**Kick-off memo: large SCARA robot arm**

Customers who load machines with brake discs, battery modules and castings need a floor-mounted SCARA arm that carries what two people now lift. We plan 200 a year. The controller is a separate project.

**Work**
- Payload 50 kg, centred up to 100 mm below the tool shaft's end; reach 1200 mm; lift 400 mm.
- Serve stations over a 220° arc and in to 350 mm from the column's axis. The shaft's end must cover 50 to 350 mm above the mounting face.
- With 50 kg at full reach, swing 90° in 2 s, at any height; two such swings every 8 s, two shifts a day.
- With a light tool: 6 m/s at the tool and 600 mm/s in lift.
- Turn a load of 2 kg m² through 180° in 1.2 s, and to any heading.
- Repeatability ±0.1 mm in the horizontal plane.
- The load must not fall when power fails.

**Interfaces**
- Customers' pedestals: four M12 threads on a 200 mm square, 20 mm deep.
- Existing grippers: split clamps for a 25 h7 shaft, 40 mm high.
- Gripper supply: three 6 mm air lines and at least 16 signal wires, with a 25-way D-sub at each end.
- Electrical supply: 200 V single phase, 2500 W.

**Limits**
- At most 1300 mm above the mounting face, because of cell roofs.
- At most 140 kg, for customers' hoists.
- Dry, dusty factory halls, 5 to 40 °C. No grease may drip on the product.
- ISO 10218-1; controlled stop to IEC 60204-1.
- Any motor or the arm's wiring must be exchangeable without cutting a wire.

**Money**
- Factory cost at most 12,000 euros without controller; tooling at most 40,000 euros in all.

Please return a layout, the load cases and a making plan.

The designer's answer:

**Loads that the 50 kg sets**

I take 0.5 g as the upward acceleration with full load. Mass estimates: inner arm with its reducer parts 24 kg, outer arm 31 kg, lifting parts 8 kg.

- Swing inertia at full reach: 50 × 1.2² = 72 kg m², plus about 40 for the arms, makes 112.
- 90° in 2 s needs 4 × 1.57 / 2² = 1.57 rad/s², so 112 × 1.57 = 176 N m at the shoulder.
- Tilt at the shoulder: 589 N m from the payload, about 430 from the arms and 340 from the upward acceleration, together 1360 N m.
- Lift thrust: 58 × 9.81 × 1.5 = 853 N.

**1. Two equal links, to reach in as well as out**

Both links are 600 mm. With the elbow folded to 150°, the tool comes in to 2 × 600 × cos 75° = 311 mm. A 700 and 500 split would stop at 366 mm and miss the 350 mm.

**2. Lift only the load**

Raising the whole arm on a column would move 113 kg instead of 58 and put the tilting moment on the column's guides. So the lift sits at the tool. A single shaft with screw and spline grooves would be compact, but every roll move would then need a matching lift move. I separate them:

- A 20 × 20 ball screw, 105 mm behind the tool axis, lifts a carriage.
- The carriage holds a hollow 25 mm spline shaft. Two 16 mm rods and a tie plate guide that shaft just above the gripper.
- The offset gives 853 × 0.105 = 90 N m. Two size 15 profile rails take it, each runner rated at 296 N m, so the nut carries thrust.

**3. Keep the lift motor off the roof**

A motor with its own brake over the screw would end at 542 + 615 + 35 + 113 = 1305 mm, even without room for a coupling. I stand it on the arm's deck, 267 mm nearer the elbow, with a 5M belt from 30 to 40 teeth. At 3000 rpm the lift runs at 750 mm/s. The 1.91 N m motor gives about 700 N continuously and 2050 N at peak. 
A brake in that motor would hold through the belt, and a broken belt would drop the load. So a spring-applied 4 N m brake sits on the ball screw's top end, where the load asks 58 × 9.81 × 0.02 / 6.28 = 1.8 N m. It ends at 542 + 617 + 38 = 1197 mm. Its lead runs down the tower's back and through the cable housing's roof.

**4. Joints that carry tilt and torque in one unit**

Planetary-cycloidal reducers, 81 to 1, have their own main bearings, which saves a separate slewing bearing at each joint.

| | Shoulder | Elbow |
|---|---|---|
| Motor | 2.86 N m | 2.55 N m |
| Continuous output at 75% efficiency | 174 N m | 155 N m |
| Reducer rating | 412 N m | 167 N m |
| Tilt, needed / rated | 1360 / 1666 N m | about 600 / 882 N m |

The duty asks 176 × √(4/8) = 124 N m root mean square at the shoulder. Driving the elbow by a belt from the shoulder would save 3.5 × 0.6² = 1.3 kg m² of 112, which is not worth a long belt's stretch. The elbow motor stands on its joint.

**5. Roll without lost motion**

180° in 1.2 s needs 4 × 3.14 / 1.2² = 8.73 rad/s², so 2 × 8.73 = 17.5 N m. A hollow strain wave unit, 50 to 1 and 39 N m, lets the spline shaft pass through. Its motor stands 470 mm back toward the elbow, on a 1 to 1 belt. A steel sleeve under the unit holds the keyed spline nut.

The nut limits sideways acceleration. At the bottom of the stroke the load hangs 0.61 m below it. The specified swing reaches about 3.5 m/s², so 50 × 3.5 × 0.61 = 107 N m, against 171.

**6. Light arms on a heavy foot**

Both arms are cored boxes of A356-T6. The inner one is 139 deep and 150 wide, with a second moment of about 15 million mm⁴; the payload lowers its elbow end by about 0.08 mm. In iron with the same walls, its roughly 14 kg would become 38 and take the robot past 140 kg.

The base does not move, so it is grey iron: a 237 mm barrel with 10 mm walls, 390 high. This height puts the shaft's end between 11 below and 389 above the mounting face. Tilt loads the two far anchors with 1360 / (2 × 0.225) = 3 kN each.

The tooling limit settles the process. All three are sand cast round one core each; permanent steel moulds for pieces this large don't suit 200 a year.

**7. Cables round the joints, not through them**

The input gears fill the joints' centres, so the arm's lines arch over in a 22 mm conduit with a swivel at the outer arm. Four bundles and three air tubes fill 59% of its bore. The bundles end in plugs and terminals, and each plug passes the 32 mm hole in which a conduit fitting sits. A box behind the base holds the couplers, with its connectors underneath. It stays within about 220 mm of the axis, since the tie plate sweeps past at 240.

**8. Grease that stays inside**

Lip seals run on both input gears, and O-rings seal the reducers' pilots and output faces. A groove in the shoulder's steel adapter leads any leakage away beside the motor.

**Making**

- Castings: machined at the joints, the base's sole and top, and the outer arm's pads and underside. The outer arm's reducer pilots and bush bores share one set-up.
- Covers: 1.5 mm aluminium, laser-cut and at most rolled. The cost aim rules out pressed or moulded covers.
- Panels and brackets: 2 mm steel, laser-cut, some bent.
- Adapter, sleeve and screw support: C45, turned.
- Pulleys: 6061-T6, turned and grooved on the mill.
- Tower: a sawn length of extruded 6061-T6 channel, with both rail seats milled in one set-up.
- Carriage and tie plate: 6061-T6, milled from plate.
- Bought: motors, reducers, lift brake, ball screw, spline, rails, bushes, bearings, belts, seals, conduit and connectors.

**Assembly and service**

1. Anchor the base first; the arms would tip it. Three bolts are supplied and the installer must add the fourth.
2. Lower in the shoulder motor on its adapter, then the reducer, then the inner arm. Its screws go in through the top opening.
3. On the bench, fit the outer arm with bushes, roll reducer, tower and ball screw.
4. Tighten carriage and nut at the bottom of the stroke, and the top plate with the carriage at the top, so that the guides don't bind.
5. Tighten the ball screw's pulley, then put the brake on the screw's top end. Fit the belts, tension them by sliding the motors, then raise the spline shaft through the roll belt. Changing that belt later means lowering the shaft.
6. Hoist the outer arm onto the elbow and bolt it from below.
7. Plug in the harness, set the origins with 6 mm pins, test the brake and close the covers.

**Check against the brief**

The model below lacks two things that are required here: a switch that watches the lift belt, and a guide that keeps the conduit low.

| Target | Verdict |
|---|---|
| 50 kg, 1200 mm, 400 mm lift | Met |
| 220° arc; in to 350 mm | Met: 250°; 311 mm |
| Shaft end 50 to 350 mm | Met: −11 to 389 mm |
| 90° in 2 s with 50 kg | Met by calculation on estimated masses, also at full stroke; the duty takes 124 of 174 N m. Life over two shifts: to be tested |
| 6 m/s; 600 mm/s | Met: 4.1 × (1.2 + 0.6) = 7.4 m/s; 750 mm/s |
| 2 kg m², 180° in 1.2 s; any heading | Met: 17.5 of 39 N m; ±180° |
| ±0.1 mm | To be tested |
| Load held without power | Met: 4 against 1.8 N m at the ball screw, even with a broken belt; to be proved on each robot. Missed if the belt breaks while the motor carries the load, since the brake is then open: before release, a switch at the belt must close it. To be worked out: how it senses a torn or stripped belt that runs at 7.5 m/s, and how far 50 kg drops before the brake grips. Until then nobody may reach under a raised load |
| Pedestal | Met: bolts reach 16 mm into the threads |
| Gripper clamp | Met: 47 mm of shaft |
| Gripper lines | Met: three tubes, 20 wires, two D-subs |
| 200 V, 2500 W | Met for this duty: swing, lift and roll peak at 176 × 1.57 + 853 × 0.75 + 17.5 × 5.24 = 1010 W before losses. The motors' ratings add up to 2700 W, so the controller must not run all four at full power |
| 1300 mm | Met by the tower with its brake, 1197. Not shown for the conduit: its crown stands at 1170 with the elbow 31° from straight, and rises as the elbow folds. Its free 1.4 m then spans as little as 0.24 m, which points past 1300. A guide on the inner arm must hold it down; its path is to be worked out |
| 140 kg | Met: 124 kg |
| Dust, temperature, no drips | To be tested, also for the greased spline nut and bushes above the product; if they shed grease, they need wipers |
| Standards | To be assessed with the controller |
| Wiring exchange | Met: leads end in plugs, terminals or lugs. The shoulder motor leaves the way it went in, after the arms |
| 12,000 and 40,000 euros | Not costed, so open until pieces and tooling are priced; sand castings, the iron base and flat-cut covers serve them |

**Weak spots that stay open**

- The end posts stop a jog at 250 mm/s, about 2.5 J. The specified swing carries 0.5 × 112 × 1.57² = 138 J. So the controller brakes earlier, by safety-rated limits on the shoulder and elbow axes, which are set and tried before the first swing at speed. The instructions require a fence round the whole swing, and a new post after a knock at speed. If ISO 10218-1 doesn't let these limits stand in for stronger posts, the posts must grow.
- One spline nut means that sideways acceleration must fall as the stroke extends: about 0.4 g at the bottom with 50 kg.
- A stop at peak torque is too hard with 50 kg. The shoulder's 520 N m gives 520 / 112 × 1.2 = 5.6 m/s², so 50 × 5.6 × 0.61 = 171 N m at the spline nut, its whole rating, even before the outward pull. The lift's 2050 N tilts the shoulder with 2050 × 1.2 = 2460 N m, against 1666. The controller and its braking resistors must cap both.
- The castings' heavy places may hold shrinkage. The first ones will be sectioned, and feeders or chills added where it shows.

design.py (build123d, millimetres) builds the pieces and their assembly, and ends with product, the parts list, where each made piece names the folder of its shop programs. Its other words: bodies: what moves as one, the first standing still; joins: how the copies of a body hold; joints: a tree, each at 0 in the pose drawn; loops: pins that close a linkage; couples: gears, screws, belts and cables; cables: drawn only; order: each copy with the way it comes from, and how far; show: about six seconds of the product at work; stands: false if it is held, hung or bolted down; mounted: what a wall, door or bench holds; yearly: how many are made in a year; spec: the ratings, loads, sizes and flows of such a product; drives: what moves each axis; tools: tool points with their payload; unit: two parts of one bought reducer or screw; tolerances: datums, sizes and fits that matter, by piece. Part 1 of 5:

FILE: design.py
"""Four-axis SCARA robot: 1200 mm reach, 400 mm lift, 50 kg payload."""
import math
from collections import namedtuple

from build123d import *


# ---- Axes. The base's front is -y; each arm has +x toward the tool.
LINK = 600
SHOULDER_POSE, ELBOW_POSE, LIFT_POSE = -85, 31, 12  # from the front, from straight, below the top
SHOULDER_RANGE, ELBOW_RANGE, ROLL_RANGE, STROKE = 125, 150, 180, 400
INNER_Z, OUTER_Z = 458, 542  # the inner arm's parting line and the outer arm's underside
OVERRUN = 2  # from each end of the stroke to its buffer
ELBOW_ORIGIN, ORIGIN_PIN, PIN_WAY = -150, 6, 8  # a pin through both links sets the shoulder at 0 and the elbow here, and locks them for carriage
PIN_SLOT, SLOT_DEEP = 9, (8, 6)  # each pin ends in a slot that points at its joint, so that it sets the angle only; in the inner and the outer arm

# ---- Shop standards
PITCH = {3: 0.5, 4: 0.7, 5: 0.8, 6: 1, 8: 1.25, 10: 1.5, 12: 1.75}
CORE = {3: 2.5, 4: 3.3, 5: 4.2, 6: 5, 8: 6.8, 10: 8.5, 12: 10.2}
CLEAR = {3: 3.4, 4: 4.5, 5: 5.5, 6: 6.6, 8: 9, 10: 11, 12: 13.5}
CAP_HEAD = {3: (5.5, 2.5), 4: (7, 3), 5: (8.5, 4), 6: (10, 5), 8: (13, 6), 10: (16, 8), 12: (18, 10)}  # head, key
KEYS = {12: (4, 16, 2.5, 1.8), 14: (5, 16, 3, 2.3), 19: (6, 20, 3.5, 2.8), 37: (5, 32, 3, 2.3)}  # DIN 6885: width, length, in shaft, in hub
CIRCLIPS = {28: (1.2, 29.4, 1.3, 4.8, 2.9), 37: (1.5, 39, 1.6, 5.5, 3.6), 47: (1.75, 49.5, 1.85, 6.4, 4.4)}  # DIN 472: ring, groove, slot, lug, back
WASHERS = {6: (12, 6.4, 1.6), 10: (20, 10.5, 2), 12: (24, 13, 2.5)}  # ISO 7089
CLINCH_HOLE, DSUB_HOLE = 5.4, 3.2  # for an M4 self-clinching nut; for a D-sub's M3 screws
COUNTERBORE, COUNTERSINK = {4: 7.5, 5: 9.5, 6: 11, 8: 14}, {4: 9.2, 5: 11.4}
THREAD = {"cover": 8, "stop": 26, "stay": 10, "tool": 25, "shoulder case": 18, "shoulder motor": 11, "elbow case": 17.5, "elbow motor": 14, "roll reducer": 9, "roll plate": 10,
          "rod": 18, "grease": 12, "carriage cap": 11, "tower": 14.5, "stud": 15, "brake": 10}  # depths of blind threads
POINT = 0.3  # a 118 degree drill's point, in diameters
LEAD_IN, SLIP, PRESS = 0.5, 0.03, 0.02  # chamfer of a seat; what comes off a spigot; a light press fit
EDGE_BREAK, SHEET_BREAK = 0.4, 0.25  # on the cut edges that a hand meets: turned or milled; brushed, on covers too long for the tumbler
SHIM = 0.3  # DIN 988 rings, picked at assembly so that a pair of bearings stands 0 to 0.05 proud; its cap then seats on the housing
RING_LEAD, TURNED_LEAD, MILLED_LEAD = 2.5, 20, 30  # the lead-in for an O-ring: its length, and its angle to the bore
DRAFT, STOCK = 1.2, 2.5
SKIN, PANEL = 1.5, 2  # covers; steel panels and brackets

# ---- Motors and reducers
Servo = namedtuple("Servo", "frame flange stack cap pilot pcd m shaft reach")
SHOULDER_MOTOR = Servo(100, 12, 145, 20, 95, 115, 8, 19, 35)
ELBOW_MOTOR = Servo(80, 8, 147, 16, 70, 90, 6, 19, 35)
LIFT_MOTOR = Servo(80, 8, 68, 20, 70, 90, 6, 19, 35)
ROLL_MOTOR = Servo(60, 7, 68, 60, 50, 70, 5, 14, 30)
MOTOR_PILOT, MOTOR_COLLAR, HOOD, HOOD_BELOW, END_THREAD = 3, 4, (9, 24, 14), 10, 18
TIE_Z = {ELBOW_MOTOR: 79, ROLL_MOTOR: 40}  # cable ties, above the motor's flange
Cycloid = namedtuple("Cycloid", "od flange pilot sunk high output pcd m out_pcd out_m out_count motor")
SHOULDER_GEAR = Cycloid(190, 24, 160, 20, 56, 135, 175, 8, 100, 12, 8, 41)
ELBOW_GEAR = Cycloid(145, 20, 120, 18, 46, 105, 134, 6, 76, 10, 6, 43)
CYCLOID_RATIO, CASE_SCREWS, OUTPUT_PILOT, GEAR_STEM = 81, 16, 3, 47
OUTPUT_PLAY = 0.1  # in the inner arm's milled seats, since the spigots are bought; the screws clamp, and the origins are set afterwards
SEAL_D, SEAL_OD, SEAL_W, SEAL_SEAT, SEAL_CLEAR = 30, 47, 7, 7.5, 42
CORD, CORD_GROOVE, FACE_RING = 2, 1.5, 50
SEAL_WASHER, SEAL_WEB, SEAL_LIP = (9, 5.7, 1), 7, 0.15  # a bonded seal under each input gear's screw keeps the grease out of the gear's bore
WEEP_W, WEEP_DEEP, WEEP_R = 6, 5, 59  # what passes the shoulder's shaft seal runs off here, beside the motor
WAVE_OD, WAVE_FLANGE, WAVE_PCD, WAVE_BODY, WAVE_DEPTH, WAVE_OUT = 115, 9, 102, 90, 27.5, 21  # hollow strain wave unit, size 25
WAVE_LENGTH, WAVE_BORE, WAVE_SHAFT, WAVE_OUT_D, WAVE_OUT_PCD, WAVE_IN_D, WAVE_IN_PCD = 55.5, 29, 35, 76, 57, 42, 35.5
WAVE_RATIO, WAVE_SCREWS, WAVE_IN_SCREWS, WAVE_RECESS = 50, 12, 6, 40

# ---- Base
FOOT, FOOT_H, FOOT_CORNER, ANCHOR_PITCH, ANCHOR_M, ANCHOR_L = 250, 26, 18, 200, 12, 40
PAD_Z, PAD_D = 21.5, 254  # the foot's corners are turned flat for the anchor bolts, which leaves a bevelled step
BARREL, BARREL_WALL, FLANGE_D, FLANGE_Z, BASE_H = 237, 10, 270, 355, 390
ADAPTER_D, ADAPTER_PLAY, LEDGE_Z, LEDGE_BORE, FOOT_BORE = 190, 0.2, 316, 150, 200
RELIEF_D, RELIEF_Z = 199, 352  # round the reducer's flange
WINDOW_W, WINDOW_Z = 120, (70, 250)  # behind the base cover
# The connector box lies within radius 220 and its plugs hang below it, since the tie plate sweeps radius 240
BOX_W, BOX_Y, BOX_Z, BOX_WALL, BOX_ROOF, BOX_FRONT = 140, 205, (190, 370), 12, 14, BARREL / 2 + 2
PASSAGE_W, PASSAGE_Z = 84, (205, 255)  # from the box to the shoulder motor
PANEL_W, PANEL_Y, HATCH_Z = BOX_W - 4, (BARREL / 2 + 1.5, BOX_Y - 0.5), (BOX_Z[0] - PANEL, BOX_Z[1] - 4)
CONDUIT_D, CONDUIT_Y, GLAND_M, GLAND_SPOT, GLAND_Z, GLAND_H, GUARD_TOP = 22, 175, 32, 44, 368, 46, 645
BASE_COVER_Z, BASE_COVER_WRAP, BASE_SCREW_ANGLE = (29, 351), 176, 45
BASE_SCREW_Z = (41, 343)
SKIRT_WRAP, SKIRT_Z = 96, 38  # beyond this angle the cover ends higher, to come off over the anchor bolts
Stop = namedtuple("Stop", "m d core foot spigot")  # screw, buffer, post, the post's foot, and how deep the post stands in its casting
SHOULDER_STOP, ELBOW_STOP, STOP_H, STOP_FOOT = Stop(12, 28, 18, 24, 6), Stop(10, 22, 16, 22, 5), 24, 3
STOP_R, STOP_ANGLE = 122, 137  # met at 126 degrees
ORIGIN_R, ORIGIN_ANGLE = 127, 15  # the shoulder's pin, put in from under the flange
PANEL_SCREWS = [(side * (BOX_W - BOX_WALL) / 2, y) for side in (-1, 1) for y in (135, 192)]
HATCH_SCREWS = [(side * (BOX_W - BOX_WALL) / 2, z) for side in (-1, 1) for z in (212, 280, 348)]
SOCKETS, SOCKET_M = [(-34, 180), (34, 180)], 28  # power and signal
PANEL_DSUB, PANEL_AIR, PANEL_EARTH = (-28, 140), [(12, 140), (30, 140), (48, 140)], (0, 180)
BASE_EARTH, BASE_STAY_Z = (-32, 300), 314  # the earth point and the harness clip, reached through the hatch
DSUB_CUT, DSUB_PITCH, AIR_M = (42.5, 13), 47, 12  # front-mount cut-out of a 25-way D-sub, IEC 60807-3; bulkhead union for 6 mm tube
Clip = namedtuple("Clip", "d wall reach grip width m")
LEAD_CLIP, HARNESS_CLIP, STAY_H = Clip(10, 1.2, 13, 2.6, 10, 4), Clip(13, 2.3, 14, 1.8, 12, 5), 40  # P-clips; the harness clip's standoff
BRAKE_CLIP, BRAKE_CLIP_Z = Clip(5, 1.2, 10.5, 2.6, 10, 4), (560, 350)  # on the tower's back
# The shoulder motor and the conduit's harness end in keyed plugs, each of which passes a conduit fitting's hole. Their couplers snap into a shelf behind the hatch,
# and are wired to the panel's sockets on the bench
Plug = namedtuple("Plug", "poles pitch")  # in two rows
PLUGS = {"Shoulder power": Plug(4, 4.2), "Arm power": Plug(10, 4.2), "User": Plug(20, 2), "Arm signal": Plug(22, 2), "Shoulder signal": Plug(8, 2)}
PLUG_H, PLUG_PLAY, COUPLER_H, COUPLER_WALL, LATCH_ROOM, LATCH_Z, BARB = 20, 0.1, 12, 1, 2.2, 10, 0.6
SHELF_W, SHELF_Y, SHELF_H, SHELF_POSTS, SHELF_POST_AF, PLUG_Y, PLUG_PITCH = 112, (152, 190), 60, [(-50, 159), (50, 159)], 7, 172, 19.5

# ---- Inner arm; z = 0 at the parting line
SHOULDER_R, ELBOW_R, HALF, BLEND, STEP, EDGE_R = 108, 90, 75, 40, 3.5, 4
BEAM_Z, SHOULDER_Z, ELBOW_Z, UPPER_DRAFT, LOWER_DRAFT, BAND = (-62, 77), (-64, 80), (-68, 80), 2.5, 3.5, 2.5
INNER_WALL, INNER_DECK, RIBS, RIB_T, RIB_H = 12.5, 11, (250, 418), 9, 14
SHOULDER_WELL, ELBOW_WELL, WELL_DRAFT, OUTPUT_FLOOR = 168, 152, 2, 22
GREASE_M, GREASE_BOSS, DIMPLE = 10, 20, 5
SHOULDER_VENT, ELBOW_VENT = [(0, -63)], [(52, 0)]  # grease goes in at a reducer's output, and out beside its motor
SHOULDER_SEAT = LEDGE_Z + SHOULDER_GEAR.motor + SHOULDER_GEAR.high - INNER_Z
ELBOW_SEAT = OUTER_Z - ELBOW_GEAR.high - INNER_Z
SHOULDER_MOUTH, ELBOW_MOUTH, CAP_RIM, CAP_T, CAP_SCREWS = 150, 116, 15, 4, 6
GROOVE_R, GROOVE_Z = (107, 137), -39
ELBOW_STOPS = [(403, -18), (403, 18)]  # one behind the other; a flank of the outer arm meets them at 151 degrees
EYES, EYE_M = [(130, -48), (285, -48)], 12  # for eye bolts: with the elbow pinned, the robot's centre of mass lies between them
INNER_BOSS, INNER_BOSS_H = 32, 11  # inside, behind the stops and the eyes

# ---- Outer arm; z = 0 at the underside, the tool axis at x = LINK
DECK, DECK_T, DECK_R, PAD, PARTING, TUCK, OUTER_WALL = 108, 10, 3, 109, 70, 5, 9
PAD_R, PAD_DRAFT = 6, 10  # of the pads on the deck
OPENING_X, OPENING_HALF, LEDGE_T = (88, 516), 49, 10  # belt access
ELBOW_BLOCK, NOSE_TOP, WAVE_SEAT, NOSE_HOLE = 164, 46, 22, 64
NOSE_FEED, ROLL_BOSS = 10, 14  # the nose's wall thickens by this toward the reducer's seat, which feeds it; the roll motor's plate hangs on four bosses
ELBOW_WINDOW, ROLL_WINDOW = (-42, 62, 42), (88, 165, 33)  # from, to, half width
COLLAR_X, COLLAR_HALF, COLLAR_SCREW_Y, COLLAR_GAP = (-54, 178), 62, 55, 2  # two halves close the windows round their motors
SIDE_TAPS, SIDE_TAP_Z = (492, 512), 60
ROD_X, ROD_Y, ROD_D = 538, 44, 16
BUSH_D, BUSH_L, BUSH_Z, BUSH_TOP, BUSH_BOSS, BUSH_BOSS_Z, ROD_CLEAR = 28, 70, 5, 96, 42, (90, 132), 18  # the bosses seat the lower buffers
SCREW_X, SCREW_D, SCREW_LEAD = 495, 20, 20  # ball screw
CABLE_HOLES, CABLE_HOLE = [(313, -50), (313, 50)], 20
FIXTURE_HOLES, ELBOW_PIN = [(436, -20), (436, 20)], (140, -57)
CLIP_X, CLIP_Y = (205, 250), 42  # clips under the deck keep the motors' leads off the belts
BELT_COVER_X, NOSE_COVER_X, UNDER_HALF = (84, 520), 521, 63
BELT_COVER_SCREWS = [(x, y) for x in (106, 238, 370, 502) for y in (-56, 56)]
NOSE_COVER_SCREWS = [(x, side * y) for x, y in ((528, 18), (560, 55)) for side in (-1, 1)]

# ---- Belt drives, HTD 5M x 15
BELT_PITCH, BELT_W, BELT_BACK, BELT_LAND, TOOTH_FACE = 5, 15, 1.17, 0.57, 17
ROOT_R, TIP_R, FLANK, GROOVE_DEPTH = 1.6, 0.5, 6, 2.2  # the groove of ISO 13050, H5M
LIFT_TEETH, SCREW_TEETH, ROLL_TEETH, LIFT_BELT, ROLL_BELT = 30, 40, 32, 142, 220
LIFT_BELT_Z, ROLL_BELT_Z, RIM_T, RIM_H, PULLEY_CAP_D, PULLEY_CAP_T = 86, 64, 2, 3, 56, 3
LIFT_SPAN = 267.4  # of the 710 belt
LIFT_X, ROLL_X = SCREW_X - LIFT_SPAN, LINK - (ROLL_BELT - ROLL_TEETH) * BELT_PITCH / 2
PLATE_T, SLOT_TRAVEL, ROLL_PAD, LIFT_HOLE = 8, 5, 92, 60
LIFT_PLATE, LIFT_PLATE_SCREWS = (86, 120), (66, 104)
ROLL_PLATE, ROLL_PLATE_SCREWS = (64, 96), (40, 81)
SUPPORT_D, SUPPORT_FLATS, SUPPORT_HOLES, SUPPORT_SPIGOT, SUPPORT_REACH, SUPPORT_LIP, SUPPORT_CAP_T = 64, 47, (38, 32), 40, 4, 3, 6
SCREW_COLLAR, SOCKET_ROOM = (21, 15.05, 3), 35  # the collar brings the lock nut out to where its socket has room
SCREW_BEARING, TOOL_BEARING, TIE_BEARING = (15, 32, 9), (20, 42, 12), (25, 47, 12)
SCREW_SHOULDER = PAD + SUPPORT_LIP + 2 * SCREW_BEARING[2]
SCREW_JOURNAL, SCREW_END_D, SCREW_END = 29, 12, 22
# The lift's brake stands on the top plate and holds the ball screw itself, so that the load doesn't hang on the belt; hub and disc: diameter, height
BRAKE_D, BRAKE_H, BRAKE_FLANGE, BRAKE_HUB, BRAKE_DISC, BRAKE_PCD, BRAKE_SEAT = 80, 38, 6, (24, 20), (58, 6), 68, 32.5
NUT_D, NUT_L, NUT_FLANGE, NUT_FLANGE_T, NUT_FLATS, NUT_PCD = 39, 47, 62, 10, 46, 50
NUT_PLAY, ROD_PLAY, NUT_HOLE = 0.6, 0.4, 5.8  # the nut in the carriage and the rods in the tie plate find their places before they are tightened

TIP_Z, SHAFT_D, SHAFT_BORE = -165, 25, 12  # tool end 25 h7, for a split clamp
TOOL_M, TOOL_FLAT, TOOL_FLAT_Z = 14, 1, (6, 36)  # a screw in its end retains the tool; the flat clocks it, and at roll 0 is parallel to the tie plate's back
SLEEVE_D, SLEEVE_Z, SLEEVE_FLANGE, SLEEVE_FLANGE_T, SLEEVE_SINK = 45, -79, 68, 18, 7
SPLINE_NUT_D, SPLINE_NUT_L, SPLINE_NUT_Z = 37, 71, -74
TIE_PLATE_Z, TIE_T, TIE_FRONT, TIE_KNEE, TIE_REAR, TIE_SEAT, TIE_ROD_SEAT = -118, 20, (31, 27), (-48, 60), -78, 17, 6
CARRIAGE_Z, CARRIAGE_T, CARRIAGE_ROD_SEAT, CARRIAGE_CAP_D, CARRIAGE_CAP_T, CARRIAGE_CAP_PCD = 546, 30, 15, 64, 4, 53
ROD_L = CARRIAGE_Z + CARRIAGE_ROD_SEAT - (TIE_PLATE_Z + TIE_T - TIE_ROD_SEAT)
TOOL_SHOULDER = CARRIAGE_Z + CARRIAGE_T - SHIM - 2 * TOOL_BEARING[2]

# ---- Tower and cable housing
TOWER_X, TOWER_HALF, TOWER_TOP, BACK_T, TOP_T, SEAM = 450, 73, 618, 12, 15, 0.5
INSIDE = TOWER_HALF - SKIN
TOP_Z = TOWER_TOP - SKIN - TOP_T
BACK_X, NOSE_SCREW_X, LOW_SCREW_Z, MID_SCREW_Z, TOP_SCREW_Z = TOWER_X + BACK_T / 2, 592, 125, 368, TOP_Z + TOP_T / 2
BACK_SCREWS, BACK_DOWELS, LID_SCREWS = (-42, -18, 18, 42), (-56, 56), [(500, -56), (500, 56), (655, 0)]
DOWEL_D, DOWEL_L, DOWEL_OUT, DOWEL_DEEP, FOOT_SEAT, NUT_WINDOW = 6, 16, 7, 10, DECK - DECK_T + 1, 80
# Two profile rails on the tower take the payload's moment, so that the ball nut takes thrust only
CHEEK_X, CHEEK_Y, RAIL_PAD_Y, RAIL_PAD_H, SECTION_R = 523, (64.5, 70.5), (33.5, 52), 2.5, 0.8  # the tower's extruded channel
# A stud through the bead of each cheek ties top plate, channel and arm together beside the buffers. Class 8.8, tightened to 9 kN: the pair holds the plate down
# against 14 kN at the upper buffers (an overrun at full speed gives 9), and the foot against 1000 N m
STUD_M, STUD_L, STUD_TOP, STUD_PORT, STUD_SLIT, BEAD_D = 6, 520, TOP_Z + TOP_T - 0.5, 7, 4, 12
STUD_SINK, STUD_NOTCH, STUD_SEAT, STUD_BOSS, STUD_BOSS_Z, BEAD_WAY = 8, 17, 14, 18, 84, 15  # the nut's seat in the top plate, the bead's on the deck, the boss under it, the way in the carriage
RAIL_X, RAIL_Y, RAIL_Z = TOWER_X + BACK_T + 1, 44, (PAD + TOP_Z) / 2
RAIL_W, RAIL_H, RAIL_L, RAIL_PITCH, RAIL_HOLES, RAIL_SINK = 15, 13, 490, 60, 8, 5.3
RUNNER_W, RUNNER_H, RUNNER_L, RUNNER_BODY, RUNNER_GAP, RUNNER_HOLES, RUNNER_THREAD, RUNNER_Z = 34, 24, 79.4, 63, 3, (26, 34), 5, 548
SHOE_W, SHOE_L, SHOE_T, SHOE_SINK, SHOE_LEG, SHOE_LEG_T, SHOE_SCREW_X, SHOE_SCREW_Y = 38, 46, 8, 4, 29, 10, 20.5, 10
HOUSING_X, HOUSING_KNEE, HOUSING_TOP, SLOPE, HOUSING_LIP, HOUSING_FOOT, BEND_R = 293, 372, 285, 30, 16, 15, 2
HOUSING_EAVE = HOUSING_TOP - (HOUSING_KNEE - HOUSING_X) * math.tan(math.radians(SLOPE))
HOUSING_SCREWS = [(434, 277), (382, 277), (301, 220), (301, LOW_SCREW_Z)]
FOOT_SCREWS = [(HOUSING_X - 8.5, y) for y in (-52, 52)]
GLAND_AT, AIR_AT, DSUB_AT = (60, 0), [(28, 50), (51, 50), (74, 50)], (45, -46)  # down the slope and across it
GROMMET_Z, GROMMET_D, LIFT_LEADS = PAD + PLATE_T + LIFT_MOTOR.stack - HOOD_BELOW, 25, (-6.5, 6.5)
ROOF_GROMMET_D, ROOF_GROMMET_AT = 16, (425, 0)  # for the brake's lead
BRACKET_W, BRACKET_FOOT, BRACKET_H, BRACKET_HOLE = 16, 24, 25, 16
BRACKET_PAD_Y = (46, 69)  # tower, brackets and housing all stand on one milled level, and their covers end clear of the raw deck
BRACKETS = [(x, side) for x in (HOUSING_SCREWS[0][0], NOSE_SCREW_X) for side in (-1, 1)]
BOARD, BOARD_AT, BOARD_HOLES, STANDOFF = (80, 56, 1.6), (380, 28), (72, 48), 10
BOARD_PLUGS = {"harness": (0, 18), "elbow": (-22, 0), "roll": (0, 0), "lift": (22, 0), "brake": (24, 17), "brake supply": (24, -17)}
STRIP_AT, STRIP_SCREWS, ARM_EARTH, ARM_STAY_Z = (385, -32), 80, (345, -56), 198
HOLDER_W, HOLDER_L, HOLDER_H, HOLDER_Z, HOLDER_PLUG, HOLDER_HOLES = 34, 60, 22, 212, 48, (16, 14)  # the bracket for the user lines' plug; its holes' pitch and drop

UP = (Align.CENTER, Align.CENTER, Align.MIN)
FLIP = Rot(180, 0, 0)
AXIS = [(0, 0)]
RODS = [(ROD_X, -ROD_Y), (ROD_X, ROD_Y)]
STUDS = [(CHEEK_X, -CHEEK_Y[0]), (CHEEK_X, CHEEK_Y[0])]


def tan(angle):
    return math.tan(math.radians(angle))


def polar(r, angle):
    return r * math.cos(math.radians(angle)), r * math.sin(math.radians(angle))


def bolt_circle(pcd, count, start=0, x=0):
    return shifted([polar(pcd / 2, start + 360 * k / count) for k in range(count)], x)


def corners(length, width, x=0, y=0):
    return [(x + i * length / 2, y + j * width / 2) for i, j in ((1, 1), (-1, 1), (-1, -1), (1, -1))]


def shifted(points, dx, dy=0):
    return [(x + dx, y + dy) for x, y in points]


def on_top(points, z):
    return [Pos(x, y, z) for x, y in points]


def under(points, z):
    return [Pos(x, y, z) * FLIP for x, y in points]


def facing(origin, normal):
    return Location(Plane(origin, z_dir=normal))


def on_sides(points, half):
    """Places on both flanks of the outer arm, looking outward."""
    return [facing((x, side * half, z), (0, side, 0)) for side in (-1, 1) for x, z in points]


def on_panel(x, y, out=PANEL):
    return Pos(x, y, BOX_Z[0] - out) * FLIP


def on_hatch(x, z, out=PANEL):
    return Pos(x, BOX_Y + out, z) * Rot(-90, 0, 0)


def on_slope(down, across, out=0):
    return Pos(HOUSING_KNEE, 0, HOUSING_TOP) * Rot(0, -SLOPE, 0) * Pos(-down, across, out)


def on_rail(side, z, out=0):
    """Looking toward the tool, with y up the rail."""
    return Location(Plane((RAIL_X + out, side * RAIL_Y, z), (0, 1, 0), (1, 0, 0)))


def base_cover_places(r):
    return [facing((*polar(r, a), z), (*polar(1, a), 0)) for a in (-90 - BASE_SCREW_ANGLE, -90 + BASE_SCREW_ANGLE) for z in BASE_SCREW_Z]


def case_circle(gear):
    return bolt_circle(gear.pcd, CASE_SCREWS, 180 / CASE_SCREWS)


def output_circle(gear, x=0):
    return bolt_circle(gear.out_pcd, gear.out_count, 0, x)


def head_seat(gear):
    return gear.out_pcd + 2 * gear.out_m + 2


def motor_circle(motor):
    return bolt_circle(motor.pcd, 4, 45)


def cap_circle(mouth, x=0):
    return bolt_circle(mouth + CAP_RIM, CAP_SCREWS, 30, x)


def cap_recess(mouth):
    return mouth + 2 * CAP_RIM + 1


def pitch_radius(teeth):
    return teeth * BELT_PITCH / (2 * math.pi)


ANCHORS = corners(ANCHOR_PITCH, ANCHOR_PITCH)
BOLTED = ANCHORS[:2] + ANCHORS[3:]  # the front left hole stands open until the installer fits the fourth
BASE_STOPS = [polar(STOP_R, side * STOP_ANGLE - 90) for side in (-1, 1)]
NUT_SCREWS = [polar(NUT_PCD / 2, a) for a in (30, 150, 210, 330)]
SUPPORT_SCREWS, ROLL_TAPS = corners(*SUPPORT_HOLES), corners(*ROLL_PLATE_SCREWS, ROLL_X)
BASE_PIN, SHOULDER_PIN = polar(ORIGIN_R, ORIGIN_ANGLE - 90), polar(ORIGIN_R, ORIGIN_ANGLE)
INNER_PIN = tuple((Pos(LINK, 0) * Rot(0, 0, ELBOW_ORIGIN) * Pos(*ELBOW_PIN)).position)[:2]
BOX_EARTH, BOX_STAY = on_hatch(*BASE_EARTH, BOX_FRONT - BOX_Y), on_hatch(HARNESS_CLIP.reach, BASE_STAY_Z, BOX_FRONT - BOX_Y)
HOUSING_STAY = Location(Plane((HOUSING_X + PANEL, HARNESS_CLIP.reach, ARM_STAY_Z), (0, 1, 0), (1, 0, 0)))
RAIL_SCREWS = [(0, RAIL_PITCH * (k - (RAIL_HOLES - 1) / 2)) for k in range(RAIL_HOLES)]
SHOE_SCREWS = [(RAIL_X + RUNNER_H + SHOE_SCREW_X, side * RAIL_Y + y) for side in (-1, 1) for y in (-SHOE_SCREW_Y, SHOE_SCREW_Y)]
CARRIAGE_CAP_SCREWS = bolt_circle(CARRIAGE_CAP_PCD, 4, 45)
BRAKE_SCREWS = bolt_circle(BRAKE_PCD, 3, 60)  # clear of the runners' windows
BACK_CLIPS = [Location(Plane((TOWER_X, BRAKE_CLIP.reach, z), (0, 1, 0), (-1, 0, 0))) for z in BRAKE_CLIP_Z]
BRACKET_SCREWS = [(x, side * (INSIDE - BRACKET_HOLE)) for x, side in BRACKETS]
COLLAR_SCREWS = corners(ROLL_X, 2 * COLLAR_SCREW_Y, ROLL_X / 2)
DSUB_SCREWS = bolt_circle(DSUB_PITCH, 2)
CLIP_SCREWS = [(x, side * CLIP_Y) for side in (-1, 1) for x in CLIP_X]
STRIP_HOLES = [(STRIP_AT[0] + side * STRIP_SCREWS / 2, STRIP_AT[1]) for side in (-1, 1)]
PLUG_AT = {name: ((k - (len(PLUGS) - 1) / 2) * PLUG_PITCH, PLUG_Y) for k, name in enumerate(PLUGS)}
HOLDER = Location(Plane((HOUSING_X + PANEL, DSUB_AT[1], HOLDER_Z), (0, 1, 0), (0, 0, -1)))  # on the housing's back wall, under the D-sub, with z down
HOLDER_SCREWS = [facing((side * HOLDER_HOLES[0] / 2, 0, HOLDER_HOLES[1]), (0, -1, 0)) for side in (-1, 1)]


# ---- Features that many pieces share; they work on the part being built
def outline(points, plane=Plane.XY, radius=0):
    with BuildSketch(plane) as sketch:
        Polygon(*points, align=None)
        if radius:
            fillet(sketch.vertices(), radius)
    return sketch.sketch


def turned(points, mode=Mode.ADD):
    """Revolves a half section of (radius, z) about z."""
    revolve(outline(points, Plane.XZ), Axis.Z, mode=mode)


def boss(d, z0, z1, points=AXIS, mode=Mode.ADD):
    with Locations(*on_top(points, min(z0, z1))):
        Cylinder(d / 2, abs(z1 - z0), align=UP, mode=mode)


def bore(d, z0, z1, points=AXIS):
    boss(d, z0, z1, points, Mode.SUBTRACT)


def block(x0, x1, half, z0, z1, radius, taper=0, mode=Mode.ADD):
    with BuildSketch(Plane.XY.offset(z0)) as plan:
        with Locations(((x0 + x1) / 2, 0)):
            RectangleRounded(x1 - x0, 2 * half, radius)
    extrude(plan.sketch, z1 - z0, taper=taper, mode=mode)


def sink(places, steps):
    """Cuts a round hole below each place; steps: (radius, depth) from the mouth inward."""
    with BuildPart(mode=Mode.PRIVATE) as cutter:
        turned([(0, -steps[0][1]), *[(r, -deep) for r, deep in steps], *([(0, -steps[-1][1])] if steps[-1][0] else [])])
    with Locations(*places):
        add(cutter.part, mode=Mode.SUBTRACT)


def drilled(places, d, deep):
    sink(places, [(d / 2, -1), (d / 2, deep)])


def seat(places, d, deep, lead=LEAD_IN, angle=45):
    """A bore that fits, with its lead-in."""
    sink(places, [(d / 2 + lead * tan(angle), 0), (d / 2, lead), (d / 2, deep)])


def countersunk(places, m, deep):
    sink(places, [(COUNTERSINK[m] / 2, 0), (CLEAR[m] / 2, (COUNTERSINK[m] - CLEAR[m]) / 2), (CLEAR[m] / 2, deep)])


def dsub_cutout():
    """The screws' holes open into it."""
    with BuildSketch(mode=Mode.PRIVATE) as cutout:
        RectangleRounded(*DSUB_CUT, 2)
        SlotCenterToCenter(DSUB_PITCH, DSUB_HOLE)
    return cutout.sketch


def plug_size(plug, grow=0):
    """Across and along its rows; the latch is at the +y end."""
    return 2 * plug.pitch + 1.2 + 2 * grow, plug.poles / 2 * plug.pitch + 1.2 + LATCH_ROOM + 2 * grow


def coupler_window(plug):
    return plug_size(plug, COUPLER_WALL + 2 * PLUG_PLAY)


def pin_slot(at):
    with BuildSketch(mode=Mode.PRIVATE) as slot:
        with Locations(at):
            SlotOverall(PIN_SLOT, ORIGIN_PIN, rotation=math.degrees(math.atan2(at[1], at[0])))
    return slot.sketch


def core_depth(m, deep):
    return deep + 3 * PITCH[m]


def tapped(places, m, deep):
    """A blind tapped hole: the thread, three pitches of core hole, the drill's point."""
    r, end = CORE[m] / 2, core_depth(m, deep)
    sink(places, [(m / 2, -1), (m / 2, deep), (r, deep), (r, end), (0, end + POINT * CORE[m])])


def grease_port(places, deep):
    """M10 x 1, with its core hole drilled through."""
    sink(places, [(GREASE_M / 2, -1), (GREASE_M / 2, THREAD["grease"]), ((GREASE_M - 1) / 2, THREAD["grease"]), ((GREASE_M - 1) / 2, deep)])


def dowel_hole(places, d, deep):
    """Reamed blind, down to the drill's point."""
    sink(places, [(d / 2, -1), (d / 2, deep), (0, deep + POINT * d)])


def circlip_groove(d, z, points=AXIS, way=1):
    bore(CIRCLIPS[d][1], z, z + way * CIRCLIPS[d][2], points)


def hub_keyway(d, z0, z1):
    width, _, _, deep = KEYS[d]
    with Locations((0, 0, z0)):
        Box(d / 2 + deep, width, z1 - z0, align=(Align.MIN, Align.CENTER, Align.MIN), mode=Mode.SUBTRACT)


def key_place(d, z):
    return Pos(d / 2 - KEYS[d][2], 0, z) * Rot(0, 90, 0)


def shaft_keyway(d, z):
    with BuildSketch(Plane(key_place(d, z))) as slot:
        SlotOverall(KEYS[d][1], KEYS[d][0])
    extrude(slot.sketch, d, mode=Mode.SUBTRACT)


def hexagon(across, z0, z1, mode=Mode.ADD):
    with BuildSketch(Plane.XY.offset(z0)) as flats:
        RegularPolygon(across / 2, 6, major_radius=False)
    extrude(flats.sketch, z1 - z0, mode=mode)


def level_edges(part, z):
    return part.edges().filter_by(lambda e: abs(e.bounding_box().min.Z - z) < 1e-3 and abs(e.bounding_box().max.Z - z) < 1e-3)


def brushed(*faces):
    """Breaks the edge round these faces of a sheet."""
    chamfer(list(dict.fromkeys(edge for face in faces for edge in face.outer_wire().edges())), SHEET_BREAK)


# ---- Base: grey iron, parted on x = 0
def drafted(half, low, high, plane):
    """A side view that is widest on the parting."""
    drop = half * tan(DRAFT)
    return outline([(-half, low + drop), (0, low), (half, low + drop), (half, high - drop), (0, high), (-half, high - drop)], plane)


def foot_plan():
    with BuildSketch(mode=Mode.PRIVATE) as plan:
        add(drafted(FOOT / 2, -FOOT / 2, FOOT / 2, Plane.XY))
        fillet(plan.vertices().filter_by(lambda v: abs(v.X) > 1), FOOT_CORNER)
    return plan.sketch


def base_skin():
    """The outside as cast, with stock on the sole and the top."""
    half, side, spare = FOOT / 2, Plane.XZ.offset(-300), 2 * STOCK
    with BuildPart() as foot:
        extrude(foot_plan(), FOOT_H, both=True)
        extrude(drafted(half + 1, -spare, FOOT_H, side), 600, dir=(0, -1, 0), mode=Mode.INTERSECT)
    with BuildPart() as flange:
        boss(FLANGE_D, FLANGE_Z - 10, BASE_H + 10)
        extrude(drafted(FLANGE_D / 2 + 1, FLANGE_Z - 2, BASE_H + spare, side), 600, dir=(0, -1, 0), mode=Mode.INTERSECT)
    with BuildPart() as box:
        extrude(outline(corners(BOX_W, BOX_Y, 0, BOX_Y / 2)), BASE_H, dir=(0, 0, 1))
        extrude(drafted(BOX_W / 2, 0, BOX_Z[1], side), 600, dir=(0, -1, 0), mode=Mode.INTERSECT)
        split(bisect_by=Plane.XY.offset(BOX_Z[0]))  # the core forms the flat seats of panel and hatch
        fillet(box.edges().filter_by(Axis.Y).group_by(Axis.Z)[1], 5)
    with BuildPart() as skin:
        add(foot.part)
        r = BARREL / 2
        turned([(0, 10), (r + 3, 10), (r + 3, FOOT_H - 3), (r + 0.8, FOOT_H), (r, FOOT_H + 2.5), (r, FLANGE_Z - 3.5), (r + 0.8, FLANGE_Z - 1), (r + 3, FLANGE_Z + 2), (0, FLANGE_Z + 2)])
        add([flange.part, box.part])
    return skin.part


def base_room(reach=10):
    """The core; it runs out by reach at the sole, the top, the window and the hatch, and by twice that at the panel."""
    r, ledge = BARREL / 2 - BARREL_WALL, LEDGE_Z + STOCK
    with BuildPart() as room:
        turned([(0, -reach), (FOOT_BORE / 2, -reach), (FOOT_BORE / 2, FOOT_H), (r, FOOT_H + 14), (r, LEDGE_Z - 55), (LEDGE_BORE / 2, LEDGE_Z - 24),
                (LEDGE_BORE / 2, ledge), (ADAPTER_D / 2 - STOCK, ledge), (ADAPTER_D / 2 - STOCK, RELIEF_Z + STOCK),
                (RELIEF_D / 2 - STOCK, RELIEF_Z + 3 * STOCK), (RELIEF_D / 2 - STOCK, BASE_H + reach), (0, BASE_H + reach)])
        for width, (z0, z1), y0, y1 in ((WINDOW_W, WINDOW_Z, -BARREL / 2 - reach, 0),
                                        (PASSAGE_W, PASSAGE_Z, 0, CONDUIT_Y),
                                        (BOX_W - 2 * BOX_WALL, (BOX_Z[0] - 2 * reach, BOX_Z[1] - BOX_ROOF), BOX_FRONT, BOX_Y + reach)):
            extrude(outline(corners(width, z1 - z0, 0, (z0 + z1) / 2), Plane.XZ.offset(-y0), 12), y1 - y0, dir=(0, 1, 0))
        ends = room.faces().filter_by(Plane.XZ).filter_by(lambda face: BARREL / 2 < face.center().Y < BOX_Y)
        fillet([edge for face in ends for edge in face.outer_wire().edges()], 4)
    return room.part


BOX_TAPS = [on_panel(*at, 0) for at in PANEL_SCREWS] + [on_hatch(*at, 0) for at in HATCH_SCREWS]


def stop_seat(places, stop):
    drilled(places, stop.core, stop.spigot + 0.5)


def make_base():
    with BuildPart() as base:
        add(base_skin())
        add(base_room(), mode=Mode.SUBTRACT)
        bore(2 * FOOT, -10, 0)  # sole
        bore(FLANGE_D + 10, BASE_H, BASE_H + 10)
        bore(RELIEF_D, RELIEF_Z, BASE_H)
        seat(on_top(AXIS, RELIEF_Z), ADAPTER_D, RELIEF_Z - LEDGE_Z)
        tapped(on_top(case_circle(SHOULDER_GEAR), LEDGE_Z), SHOULDER_GEAR.m, THREAD["shoulder case"])
        tapped(on_top(BASE_STOPS, BASE_H), SHOULDER_STOP.m, THREAD["stop"])
        stop_seat(on_top(BASE_STOPS, BASE_H), SHOULDER_STOP)
        bore(ORIGIN_PIN, FLANGE_Z - 3, BASE_H, [BASE_PIN])
        bore(CLEAR[ANCHOR_M], 0, FOOT_H + 1, ANCHORS)
        turned([(PAD_D / 2, PAD_Z), (FOOT, PAD_Z), (FOOT, FOOT_H), (PAD_D / 2 - (FOOT_H - PAD_Z), FOOT_H)], Mode.SUBTRACT)
        seat(on_top([(0, CONDUIT_Y)], BOX_Z[1]), GLAND_SPOT, BOX_Z[1] - GLAND_Z, 2 * LEAD_IN)
        bore(GLAND_M, GLAND_Z - 20, GLAND_Z, [(0, CONDUIT_Y)])  # M32 x 1.5
        tapped([*BOX_TAPS, BOX_EARTH], 4, THREAD["cover"])
        tapped([BOX_STAY], HARNESS_CLIP.m, THREAD["stay"])
        drilled(base_cover_places(BARREL / 2)[0::2], 4, 16)
        tapped(base_cover_places(BARREL / 2)[1::2], 4, THREAD["cover"])
    return base.part


def make_base_cover():
    z0, z1 = BASE_COVER_Z
    with BuildPart() as cover:
        for wrap, low, high in ((BASE_COVER_WRAP, SKIRT_Z, z1), (SKIRT_WRAP, z0, SKIRT_Z)):
            side = Plane.XZ.rotated((0, 0, -90 - wrap / 2))
            revolve(outline(corners(SKIN, high - low, (BARREL + SKIN) / 2, (low + high) / 2), side), Axis.Z, wrap)
        brushed(cover.faces().sort_by(SortBy.AREA)[-1])
        drilled(base_cover_places(BARREL / 2 + SKIN), CLEAR[4], SKIN + 1)
    return cover.part


def make_connector_panel():
    with BuildPart() as panel:
        with BuildSketch():
            with Locations((0, sum(PANEL_Y) / 2)):
                RectangleRounded(PANEL_W, PANEL_Y[1] - PANEL_Y[0], 4)
            for points, d in ((PANEL_SCREWS + SHELF_POSTS, CLEAR[4]), (SOCKETS, SOCKET_M + 0.4), (PANEL_AIR, AIR_M + 0.4), ([PANEL_EARTH], CLEAR[4])):
                with Locations(*points):
                    Circle(d / 2, mode=Mode.SUBTRACT)
            with Locations(PANEL_DSUB):
                add(dsub_cutout(), mode=Mode.SUBTRACT)
        extrude(amount=PANEL)
    return panel.part


def make_plug_shelf():
    with BuildPart() as shelf:
        with BuildSketch():
            with Locations((0, sum(SHELF_Y) / 2)):
                RectangleRounded(SHELF_W, SHELF_Y[1] - SHELF_Y[0], 4)
            for name, plug in PLUGS.items():
                with Locations(PLUG_AT[name]):
                    Rectangle(*coupler_window(plug), mode=Mode.SUBTRACT)
        extrude(amount=PANEL)
        bore(CLEAR[4], 0, PANEL, SHELF_POSTS)
    return shelf.part


def make_box_hatch():
    with BuildPart() as hatch:
        extrude(outline(corners(PANEL_W, HATCH_Z[1] - HATCH_Z[0], 0, sum(HATCH_Z) / 2), radius=4), PANEL)
        bore(CLEAR[4], 0, PANEL, HATCH_SCREWS)
    return hatch.part


def make_shoulder_adapter():
    gear, motor = SHOULDER_GEAR, SHOULDER_MOTOR
    floor = gear.motor - gear.sunk - 1
    with BuildPart() as adapter:
        boss(ADAPTER_D - ADAPTER_PLAY, 0, gear.motor)
        chamfer(adapter.edges().filter_by(GeomType.CIRCLE), 2 * LEAD_IN)
        seat(on_top(AXIS, gear.motor), gear.pilot, gear.sunk + 1, RING_LEAD, TURNED_LEAD)
        seat(on_top(AXIS, floor), SEAL_OD, SEAL_SEAT)
        seat(under(AXIS, 0), motor.pilot, MOTOR_PILOT + 0.5)
        bore(SEAL_CLEAR, 0, floor)
        with BuildSketch():
            SlotCenterPoint((WEEP_R / 2, 0), (WEEP_R, 0), WEEP_W)
        extrude(amount=WEEP_DEEP, mode=Mode.SUBTRACT)
        grease_port(under(SHOULDER_VENT, 0), floor + 1)
        bore(CLEAR[gear.m], 0, gear.motor, case_circle(gear))
        tapped(under(motor_circle(motor), 0), motor.m, THREAD["shoulder motor"])
    return adapter.part


def make_ring(d, hole, high, edge=0):
    """Spacers, sleeves and buffers."""
    with BuildPart() as ring:
        boss(d, 0, high)
        if edge:
            chamfer(ring.edges().filter_by(GeomType.CIRCLE), edge)
        bore(hole, 0, high)
    return ring.part


def post_height(stop):
    return STOP_H - stop.m


def stop_buffer(stop):
    return stop.d, stop.core - 0.5, STOP_H - STOP_FOOT


def make_post(stop):
    """The spigot takes the shear of a knock, and the foot spreads its moment over the casting."""
    with BuildPart() as post:
        boss(stop.core, 0, post_height(stop))
        boss(stop.core - 2 * SLIP, -stop.spigot, 0)
        chamfer(level_edges(post, post_height(stop)) + level_edges(post, -stop.spigot), LEAD_IN)
        boss(stop.foot, 0, STOP_FOOT)
        bore(stop.m + 0.5, -stop.spigot, STOP_H)
    return post.part


def make_stop_post():
    return make_post(SHOULDER_STOP)


def make_elbow_stop_post():
    return make_post(ELBOW_STOP)


def make_stop_buffer():
    return make_ring(*stop_buffer(SHOULDER_STOP))


def make_elbow_stop_buffer():
    return make_ring(*stop_buffer(ELBOW_STOP))


# ---- Inner arm: a cored box of A356, T6
def inner_plan(inset):
    with BuildSketch() as plan:
        Circle(SHOULDER_R - 0.5 - inset)
        with Locations((LINK, 0)):
            Circle(ELBOW_R - 0.5 - inset)
        Rectangle(LINK, 2 * (HALF - inset), align=(Align.MIN, Align.CENTER))
        fillet(plan.vertices().filter_by(lambda v: abs(v.Y) > 1), BLEND + inset)
    return plan.sketch


def joint_boss(r, z0, z1, well, floor):
    """A boss with the step of the parting line."""
    low, high, way = r - STEP + z0 * tan(LOWER_DRAFT), r - (z1 - BAND) * tan(UPPER_DRAFT), math.copysign(1, floor)
    mouth = (z1 if way > 0 else z0) + way
    with BuildPart() as body:
        with BuildSketch(Plane.XZ) as section:
            Polygon((0, z0), (low, z0), (r - STEP, 0), (r, 0), (r, BAND), (high, z1), (0, z1), align=None)
            fillet(section.vertices().filter_by(lambda v: v.X > 1 and abs(v.Y) > 2 * BAND), EDGE_R)
        revolve(axis=Axis.Z)
    with BuildPart() as hollow:
        turned([(0, floor - way * DIMPLE), (GREASE_BOSS / 2 + 1, floor - way * DIMPLE), (GREASE_BOSS / 2 + 6, floor), (well / 2, floor), (well / 2 + abs(mouth - floor) * tan(WELL_DRAFT), mouth), (0, mouth)])
        fillet(level_edges(hollow, floor).sort_by(SortBy.RADIUS)[-1], 3)
    return body.part, hollow.part


def inner_arm_skin():
    shoulder = joint_boss(SHOULDER_R, *SHOULDER_Z, SHOULDER_WELL, SHOULDER_SEAT - OUTPUT_PILOT)
    elbow = joint_boss(ELBOW_R, *ELBOW_Z, ELBOW_WELL, ELBOW_SEAT + OUTPUT_PILOT)
    with BuildPart() as skin:
        extrude(inner_plan(0), BAND)  # the straight band over the parting line
        for inset, start, z, draft in ((0, BAND, BEAM_Z[1], UPPER_DRAFT), (STEP, 0, BEAM_Z[0], LOWER_DRAFT)):
            extrude(Pos(0, 0, start) * inner_plan(inset), z - start, taper=draft)
            fillet(level_edges(skin, z), EDGE_R)
        for x, (body, well) in ((0, shoulder), (LINK, elbow)):
            with Locations((x, 0)):
                add(body)
                add(well, mode=Mode.SUBTRACT)
    return skin.part


def inner_arm_room(reach=5):
    """The core; it runs out by reach over the shoulder and under the elbow."""
    z0, z1 = BEAM_Z[0] + INNER_DECK, BEAM_Z[1] - INNER_DECK
    shoulder_floor, elbow_floor = SHOULDER_SEAT + OUTPUT_FLOOR + STOCK, ELBOW_SEAT - OUTPUT_FLOOR - STOCK
    with BuildPart() as room:
        for z, draft in ((z1, UPPER_DRAFT), (z0, LOWER_DRAFT)):
            extrude(inner_plan(INNER_WALL), z, taper=draft)
            fillet(level_edges(room, z), 6)
        r = GROOVE_R[1] + 8
        turned([(0, z0 - 1), (r + 14, z0 - 1), (r, shoulder_floor), (0, shoulder_floor)], Mode.SUBTRACT)
        bore(ELBOW_WELL + 2 * INNER_WALL, elbow_floor, z1 + 1, [(LINK, 0)])
        for x in RIBS:
            with BuildSketch(Plane.YZ.offset(x)):
                Rectangle(2 * HALF, 2 * HALF)
                with Locations((0, (z0 + z1) / 2)):
                    RectangleRounded(2 * (HALF - INNER_WALL - RIB_H), z1 - z0 - 2 * RIB_H, 20, mode=Mode.SUBTRACT)
            extrude(amount=RIB_T / 2, both=True, mode=Mode.SUBTRACT)
        x, y = ELBOW_STOPS[1]
        block(x - INNER_BOSS / 2, x + INNER_BOSS / 2, y + INNER_BOSS / 2, z1 - INNER_BOSS_H, z1 + 1, 10, mode=Mode.SUBTRACT)
        bore(INNER_BOSS, z1 - INNER_BOSS_H, z1 + 1, EYES)
        bore(INNER_BOSS, shoulder_floor - 1, shoulder_floor + INNER_BOSS_H, [(STOP_R, 0)])
        boss(SHOULDER_MOUTH, z1 - 10, SHOULDER_Z[1] + reach)
        boss(ELBOW_MOUTH, ELBOW_Z[0] - reach, z0 + 10, [(LINK, 0)])
    return room.part


INNER_THREAD = 32  # through a wall and its boss


def make_inner_arm():
    with BuildPart() as arm:
        add(inner_arm_skin())
        add(inner_arm_room(), mode=Mode.SUBTRACT)
        for gear, x, mouth, face, seat_z, way in ((SHOULDER_GEAR, 0, SHOULDER_MOUTH, SHOULDER_Z[1], SHOULDER_SEAT, 1), (ELBOW_GEAR, LINK, ELBOW_MOUTH, ELBOW_Z[0], ELBOW_SEAT, -1)):
            cap_side, gear_side = (on_top, under) if way > 0 else (under, on_top)
            centre, floor = [(x, 0)], seat_z + way * OUTPUT_FLOOR
            seat(gear_side(centre, seat_z - way * OUTPUT_PILOT), gear.output + OUTPUT_PLAY, OUTPUT_PILOT)
            with BuildSketch(Plane.XY.offset(floor)), Locations((x, 0)):  # seat of the screw heads
                Circle(head_seat(gear) / 2)
                Circle(GREASE_BOSS / 2, mode=Mode.SUBTRACT)
            extrude(amount=way * 2 * STOCK, mode=Mode.SUBTRACT)
            bore(CLEAR[gear.out_m], seat_z, floor, output_circle(gear, x))
            bore(GREASE_M, seat_z, floor + way * STOCK, centre)  # grease port, M10 x 1
            bore(cap_recess(mouth), face - way * CAP_T, face + way, centre)
            drilled(cap_side(cap_circle(mouth, x), face - way * CAP_T), 4, 14)
        turned(corners(GROOVE_R[1] - GROOVE_R[0], 40, sum(GROOVE_R) / 2, GROOVE_Z - 20), Mode.SUBTRACT)  # the stop posts pass here
        for places, stop in ((under([(STOP_R, 0)], GROOVE_Z), SHOULDER_STOP), (on_top(ELBOW_STOPS, BEAM_Z[1]), ELBOW_STOP)):
            drilled(places, stop.m, INNER_THREAD)
            stop_seat(places, stop)
        drilled(on_top(EYES, BEAM_Z[1]), EYE_M, INNER_THREAD)
        extrude(Pos(0, 0, GROOVE_Z) * pin_slot(SHOULDER_PIN), SLOT_DEEP[0], dir=(0, 0, 1), mode=Mode.SUBTRACT)
        bore(ORIGIN_PIN, 0, BEAM_Z[1], [INNER_PIN])
        bore(PIN_WAY, BEAM_Z[0], 0, [INNER_PIN])  # also the drain
    return arm.part


def make_joint_cap(mouth):
    with BuildPart() as cap:
        boss(mouth + 2 * CAP_RIM, 0, CAP_T)
        countersunk(on_top(cap_circle(mouth), CAP_T), 4, CAP_T)
    return cap.part


JACKING_HOLES = bolt_circle(SHOULDER_MOUTH + CAP_RIM, 2)


def make_shoulder_cap():
    with BuildPart() as cap:
        add(make_joint_cap(SHOULDER_MOUTH))
        bore(4, 0, CAP_T, JACKING_HOLES)  # M4: two of its own screws lift it out of its recess
    return cap.part


def make_elbow_cap():
    return make_joint_cap(ELBOW_MOUTH)


# ---- Outer arm: a cored box of A356, T6; below the crease of its parting the flanks tuck in toward the underside
def tuck(z):
    return (z - PARTING) * tan(DRAFT) if z > PARTING else (PARTING - z) * tan(LOWER_DRAFT) + TUCK * (1 - z / PARTING) ** 2


def outer_plan(inset, z, nose=LINK):
    r, half, blend = ELBOW_R - inset, HALF - inset, BLEND + inset
    x = math.sqrt((r + blend) ** 2 - (half + blend) ** 2)
    u, v = x * r / (r + blend), (half + blend) * r / (r + blend)
    with BuildSketch(Plane.XY.offset(z)) as plan:
        with BuildLine():
            ThreePointArc((u, v), (-r, 0), (u, -v))
            RadiusArc((u, -v), (x, -half), blend)
            Line((x, -half), (nose, -half))
            ThreePointArc((nose, -half), (nose + half, 0), (nose, half))
            Line((nose, half), (x, half))
            RadiusArc((x, half), (u, v), blend)
        make_face()
    return plan.sketch


LIFT_PAD = (LIFT_X - LIFT_PLATE[0] / 2 - 2, HOUSING_X, LIFT_PLATE[1] / 2 + 1)  # for the lift motor and the housing's foot

TOWER_PAD = (TOWER_X + 0.5, ROD_X - BUSH_BOSS / 2 - 4, CHEEK_Y[1] - 0.5)
BRACKET_PADS = [(x, side * sum(BRACKET_PAD_Y) / 2) for x, side in BRACKETS]
BRACKET_PAD = (BRACKET_W + 2, BRACKET_PAD_Y[1] - BRACKET_PAD_Y[0])


def outer_arm_skin():
    """The outside as cast, with stock on the underside, the pads and the bosses."""
    top = PAD + STOCK
    with BuildPart() as skin:
        loft([outer_plan(tuck(z), z) for z in (-STOCK, (PARTING - STOCK) / 2, PARTING)])
        extrude(outer_plan(0, PARTING), DECK - PARTING, dir=(0, 0, 1), taper=DRAFT)
        fillet(level_edges(skin, DECK), DECK_R - 0.2)
        block(*LIFT_PAD, DECK, top, PAD_R, PAD_DRAFT)
        block(*TOWER_PAD, DECK, top, 3, PAD_DRAFT)
        with BuildSketch(Plane.XY.offset(DECK)) as pads:
            with Locations(*BRACKET_PADS):
                RectangleRounded(*BRACKET_PAD, 3)
            with Locations(*shifted(STUDS, -BEAD_D / 2)):  # under the cheeks' beads
                SlotCenterToCenter(BEAD_D, STUD_SEAT - 0.5)
        extrude(pads.sketch, top - DECK, taper=PAD_DRAFT)
        with Locations((SCREW_X, 0, DECK)):
            Cone(SUPPORT_D / 2 + 1.5, SUPPORT_D / 2 + 1, top - DECK, align=UP)
        with Locations(*on_top(RODS, DECK)):
            Cone(BUSH_BOSS / 2 + 1, BUSH_BOSS / 2 - 0.5, BUSH_BOSS_Z[1] + STOCK - DECK, align=UP)
    return skin.part


def outer_arm_room(reach=5):
    """The core; it runs out by reach through the belt opening and the deck's windows."""
    roof = DECK - DECK_T
    with BuildPart() as room:
        loft([outer_plan(tuck(z) + OUTER_WALL, z, LINK - NOSE_FEED * (roof - z) / (roof - LEDGE_T)) for z in (LEDGE_T, (LEDGE_T + roof) / 2, roof)])
        fillet(level_edges(room, LEDGE_T) + level_edges(room, roof), 2.5)
        bore(ELBOW_BLOCK + 6, 0, ELBOW_GEAR.motor + STOCK)
        block(ROD_X - BUSH_BOSS / 2 + 1, LINK + HALF + 10, HALF + 10, 0, NOSE_TOP, 5, mode=Mode.SUBTRACT)
        block(ROD_X - BUSH_BOSS / 2, ROD_X + BUSH_BOSS / 2, HALF, BUSH_BOSS_Z[0], DECK, 5, mode=Mode.SUBTRACT)
        bore(STUD_BOSS, STUD_BOSS_Z, DECK, STUDS)
        block(ROD_X - BUSH_BOSS / 2 - 1, ROD_X + BUSH_BOSS / 2 + 1, ROD_Y - BUSH_BOSS / 2, NOSE_TOP + 10, roof, 1)
        boss(2 * (tip_radius(SCREW_TEETH) + RIM_H + 4), NOSE_TOP + 10, roof, [(SCREW_X, 0)])
        boss(2 * (tip_radius(SCREW_TEETH) + RIM_H + 2.5), roof - 1, roof + 1.5, [(SCREW_X, 0)])  # over the pulley's rim
        bore(ROLL_BOSS, ROLL_PAD - STOCK, DECK, ROLL_TAPS)
        block(*OPENING_X, OPENING_HALF, -STOCK - reach, LEDGE_T + 5, 12)
        block(*ELBOW_WINDOW, roof - 5, DECK + reach, 8)
        block(*ROLL_WINDOW, ROLL_PAD - 10, DECK + reach, 6)
        boss(NOSE_HOLE, roof - 5, DECK + reach, [(LINK, 0)])
        boss(WAVE_BODY - 2 * STOCK, WAVE_SEAT - STOCK, NOSE_TOP + 1, [(LINK, 0)])
        boss(WAVE_OD + 1 - 2 * STOCK, -STOCK - reach, WAVE_SEAT - STOCK, [(LINK, 0)])
        boss(ELBOW_GEAR.pilot - 2 * STOCK, -STOCK - reach, ELBOW_GEAR.sunk + 1 - STOCK)
        boss(SEAL_CLEAR - 2 * STOCK, 0, ELBOW_GEAR.motor + STOCK + 1)
    return room.part


ELBOW_POCKET, ROLL_POCKET, POCKET_R = corners(ELBOW_MOTOR.frame + 2, ELBOW_MOTOR.frame + 2), corners(ROLL_PLATE[0] + 10, ROLL_PLATE[1] + 1, ROLL_X), 11
DECK_TAPS = {(3, DECK): [*corners(*BOARD_HOLES, *BOARD_AT), *STRIP_HOLES], (4, DECK): [*COLLAR_SCREWS, ARM_EARTH], (4, PAD): [*FOOT_SCREWS, *BRACKET_SCREWS],
             (5, PAD): [*corners(*LIFT_PLATE_SCREWS, LIFT_X), *shifted(SUPPORT_SCREWS, SCREW_X)]}  # by thread and level
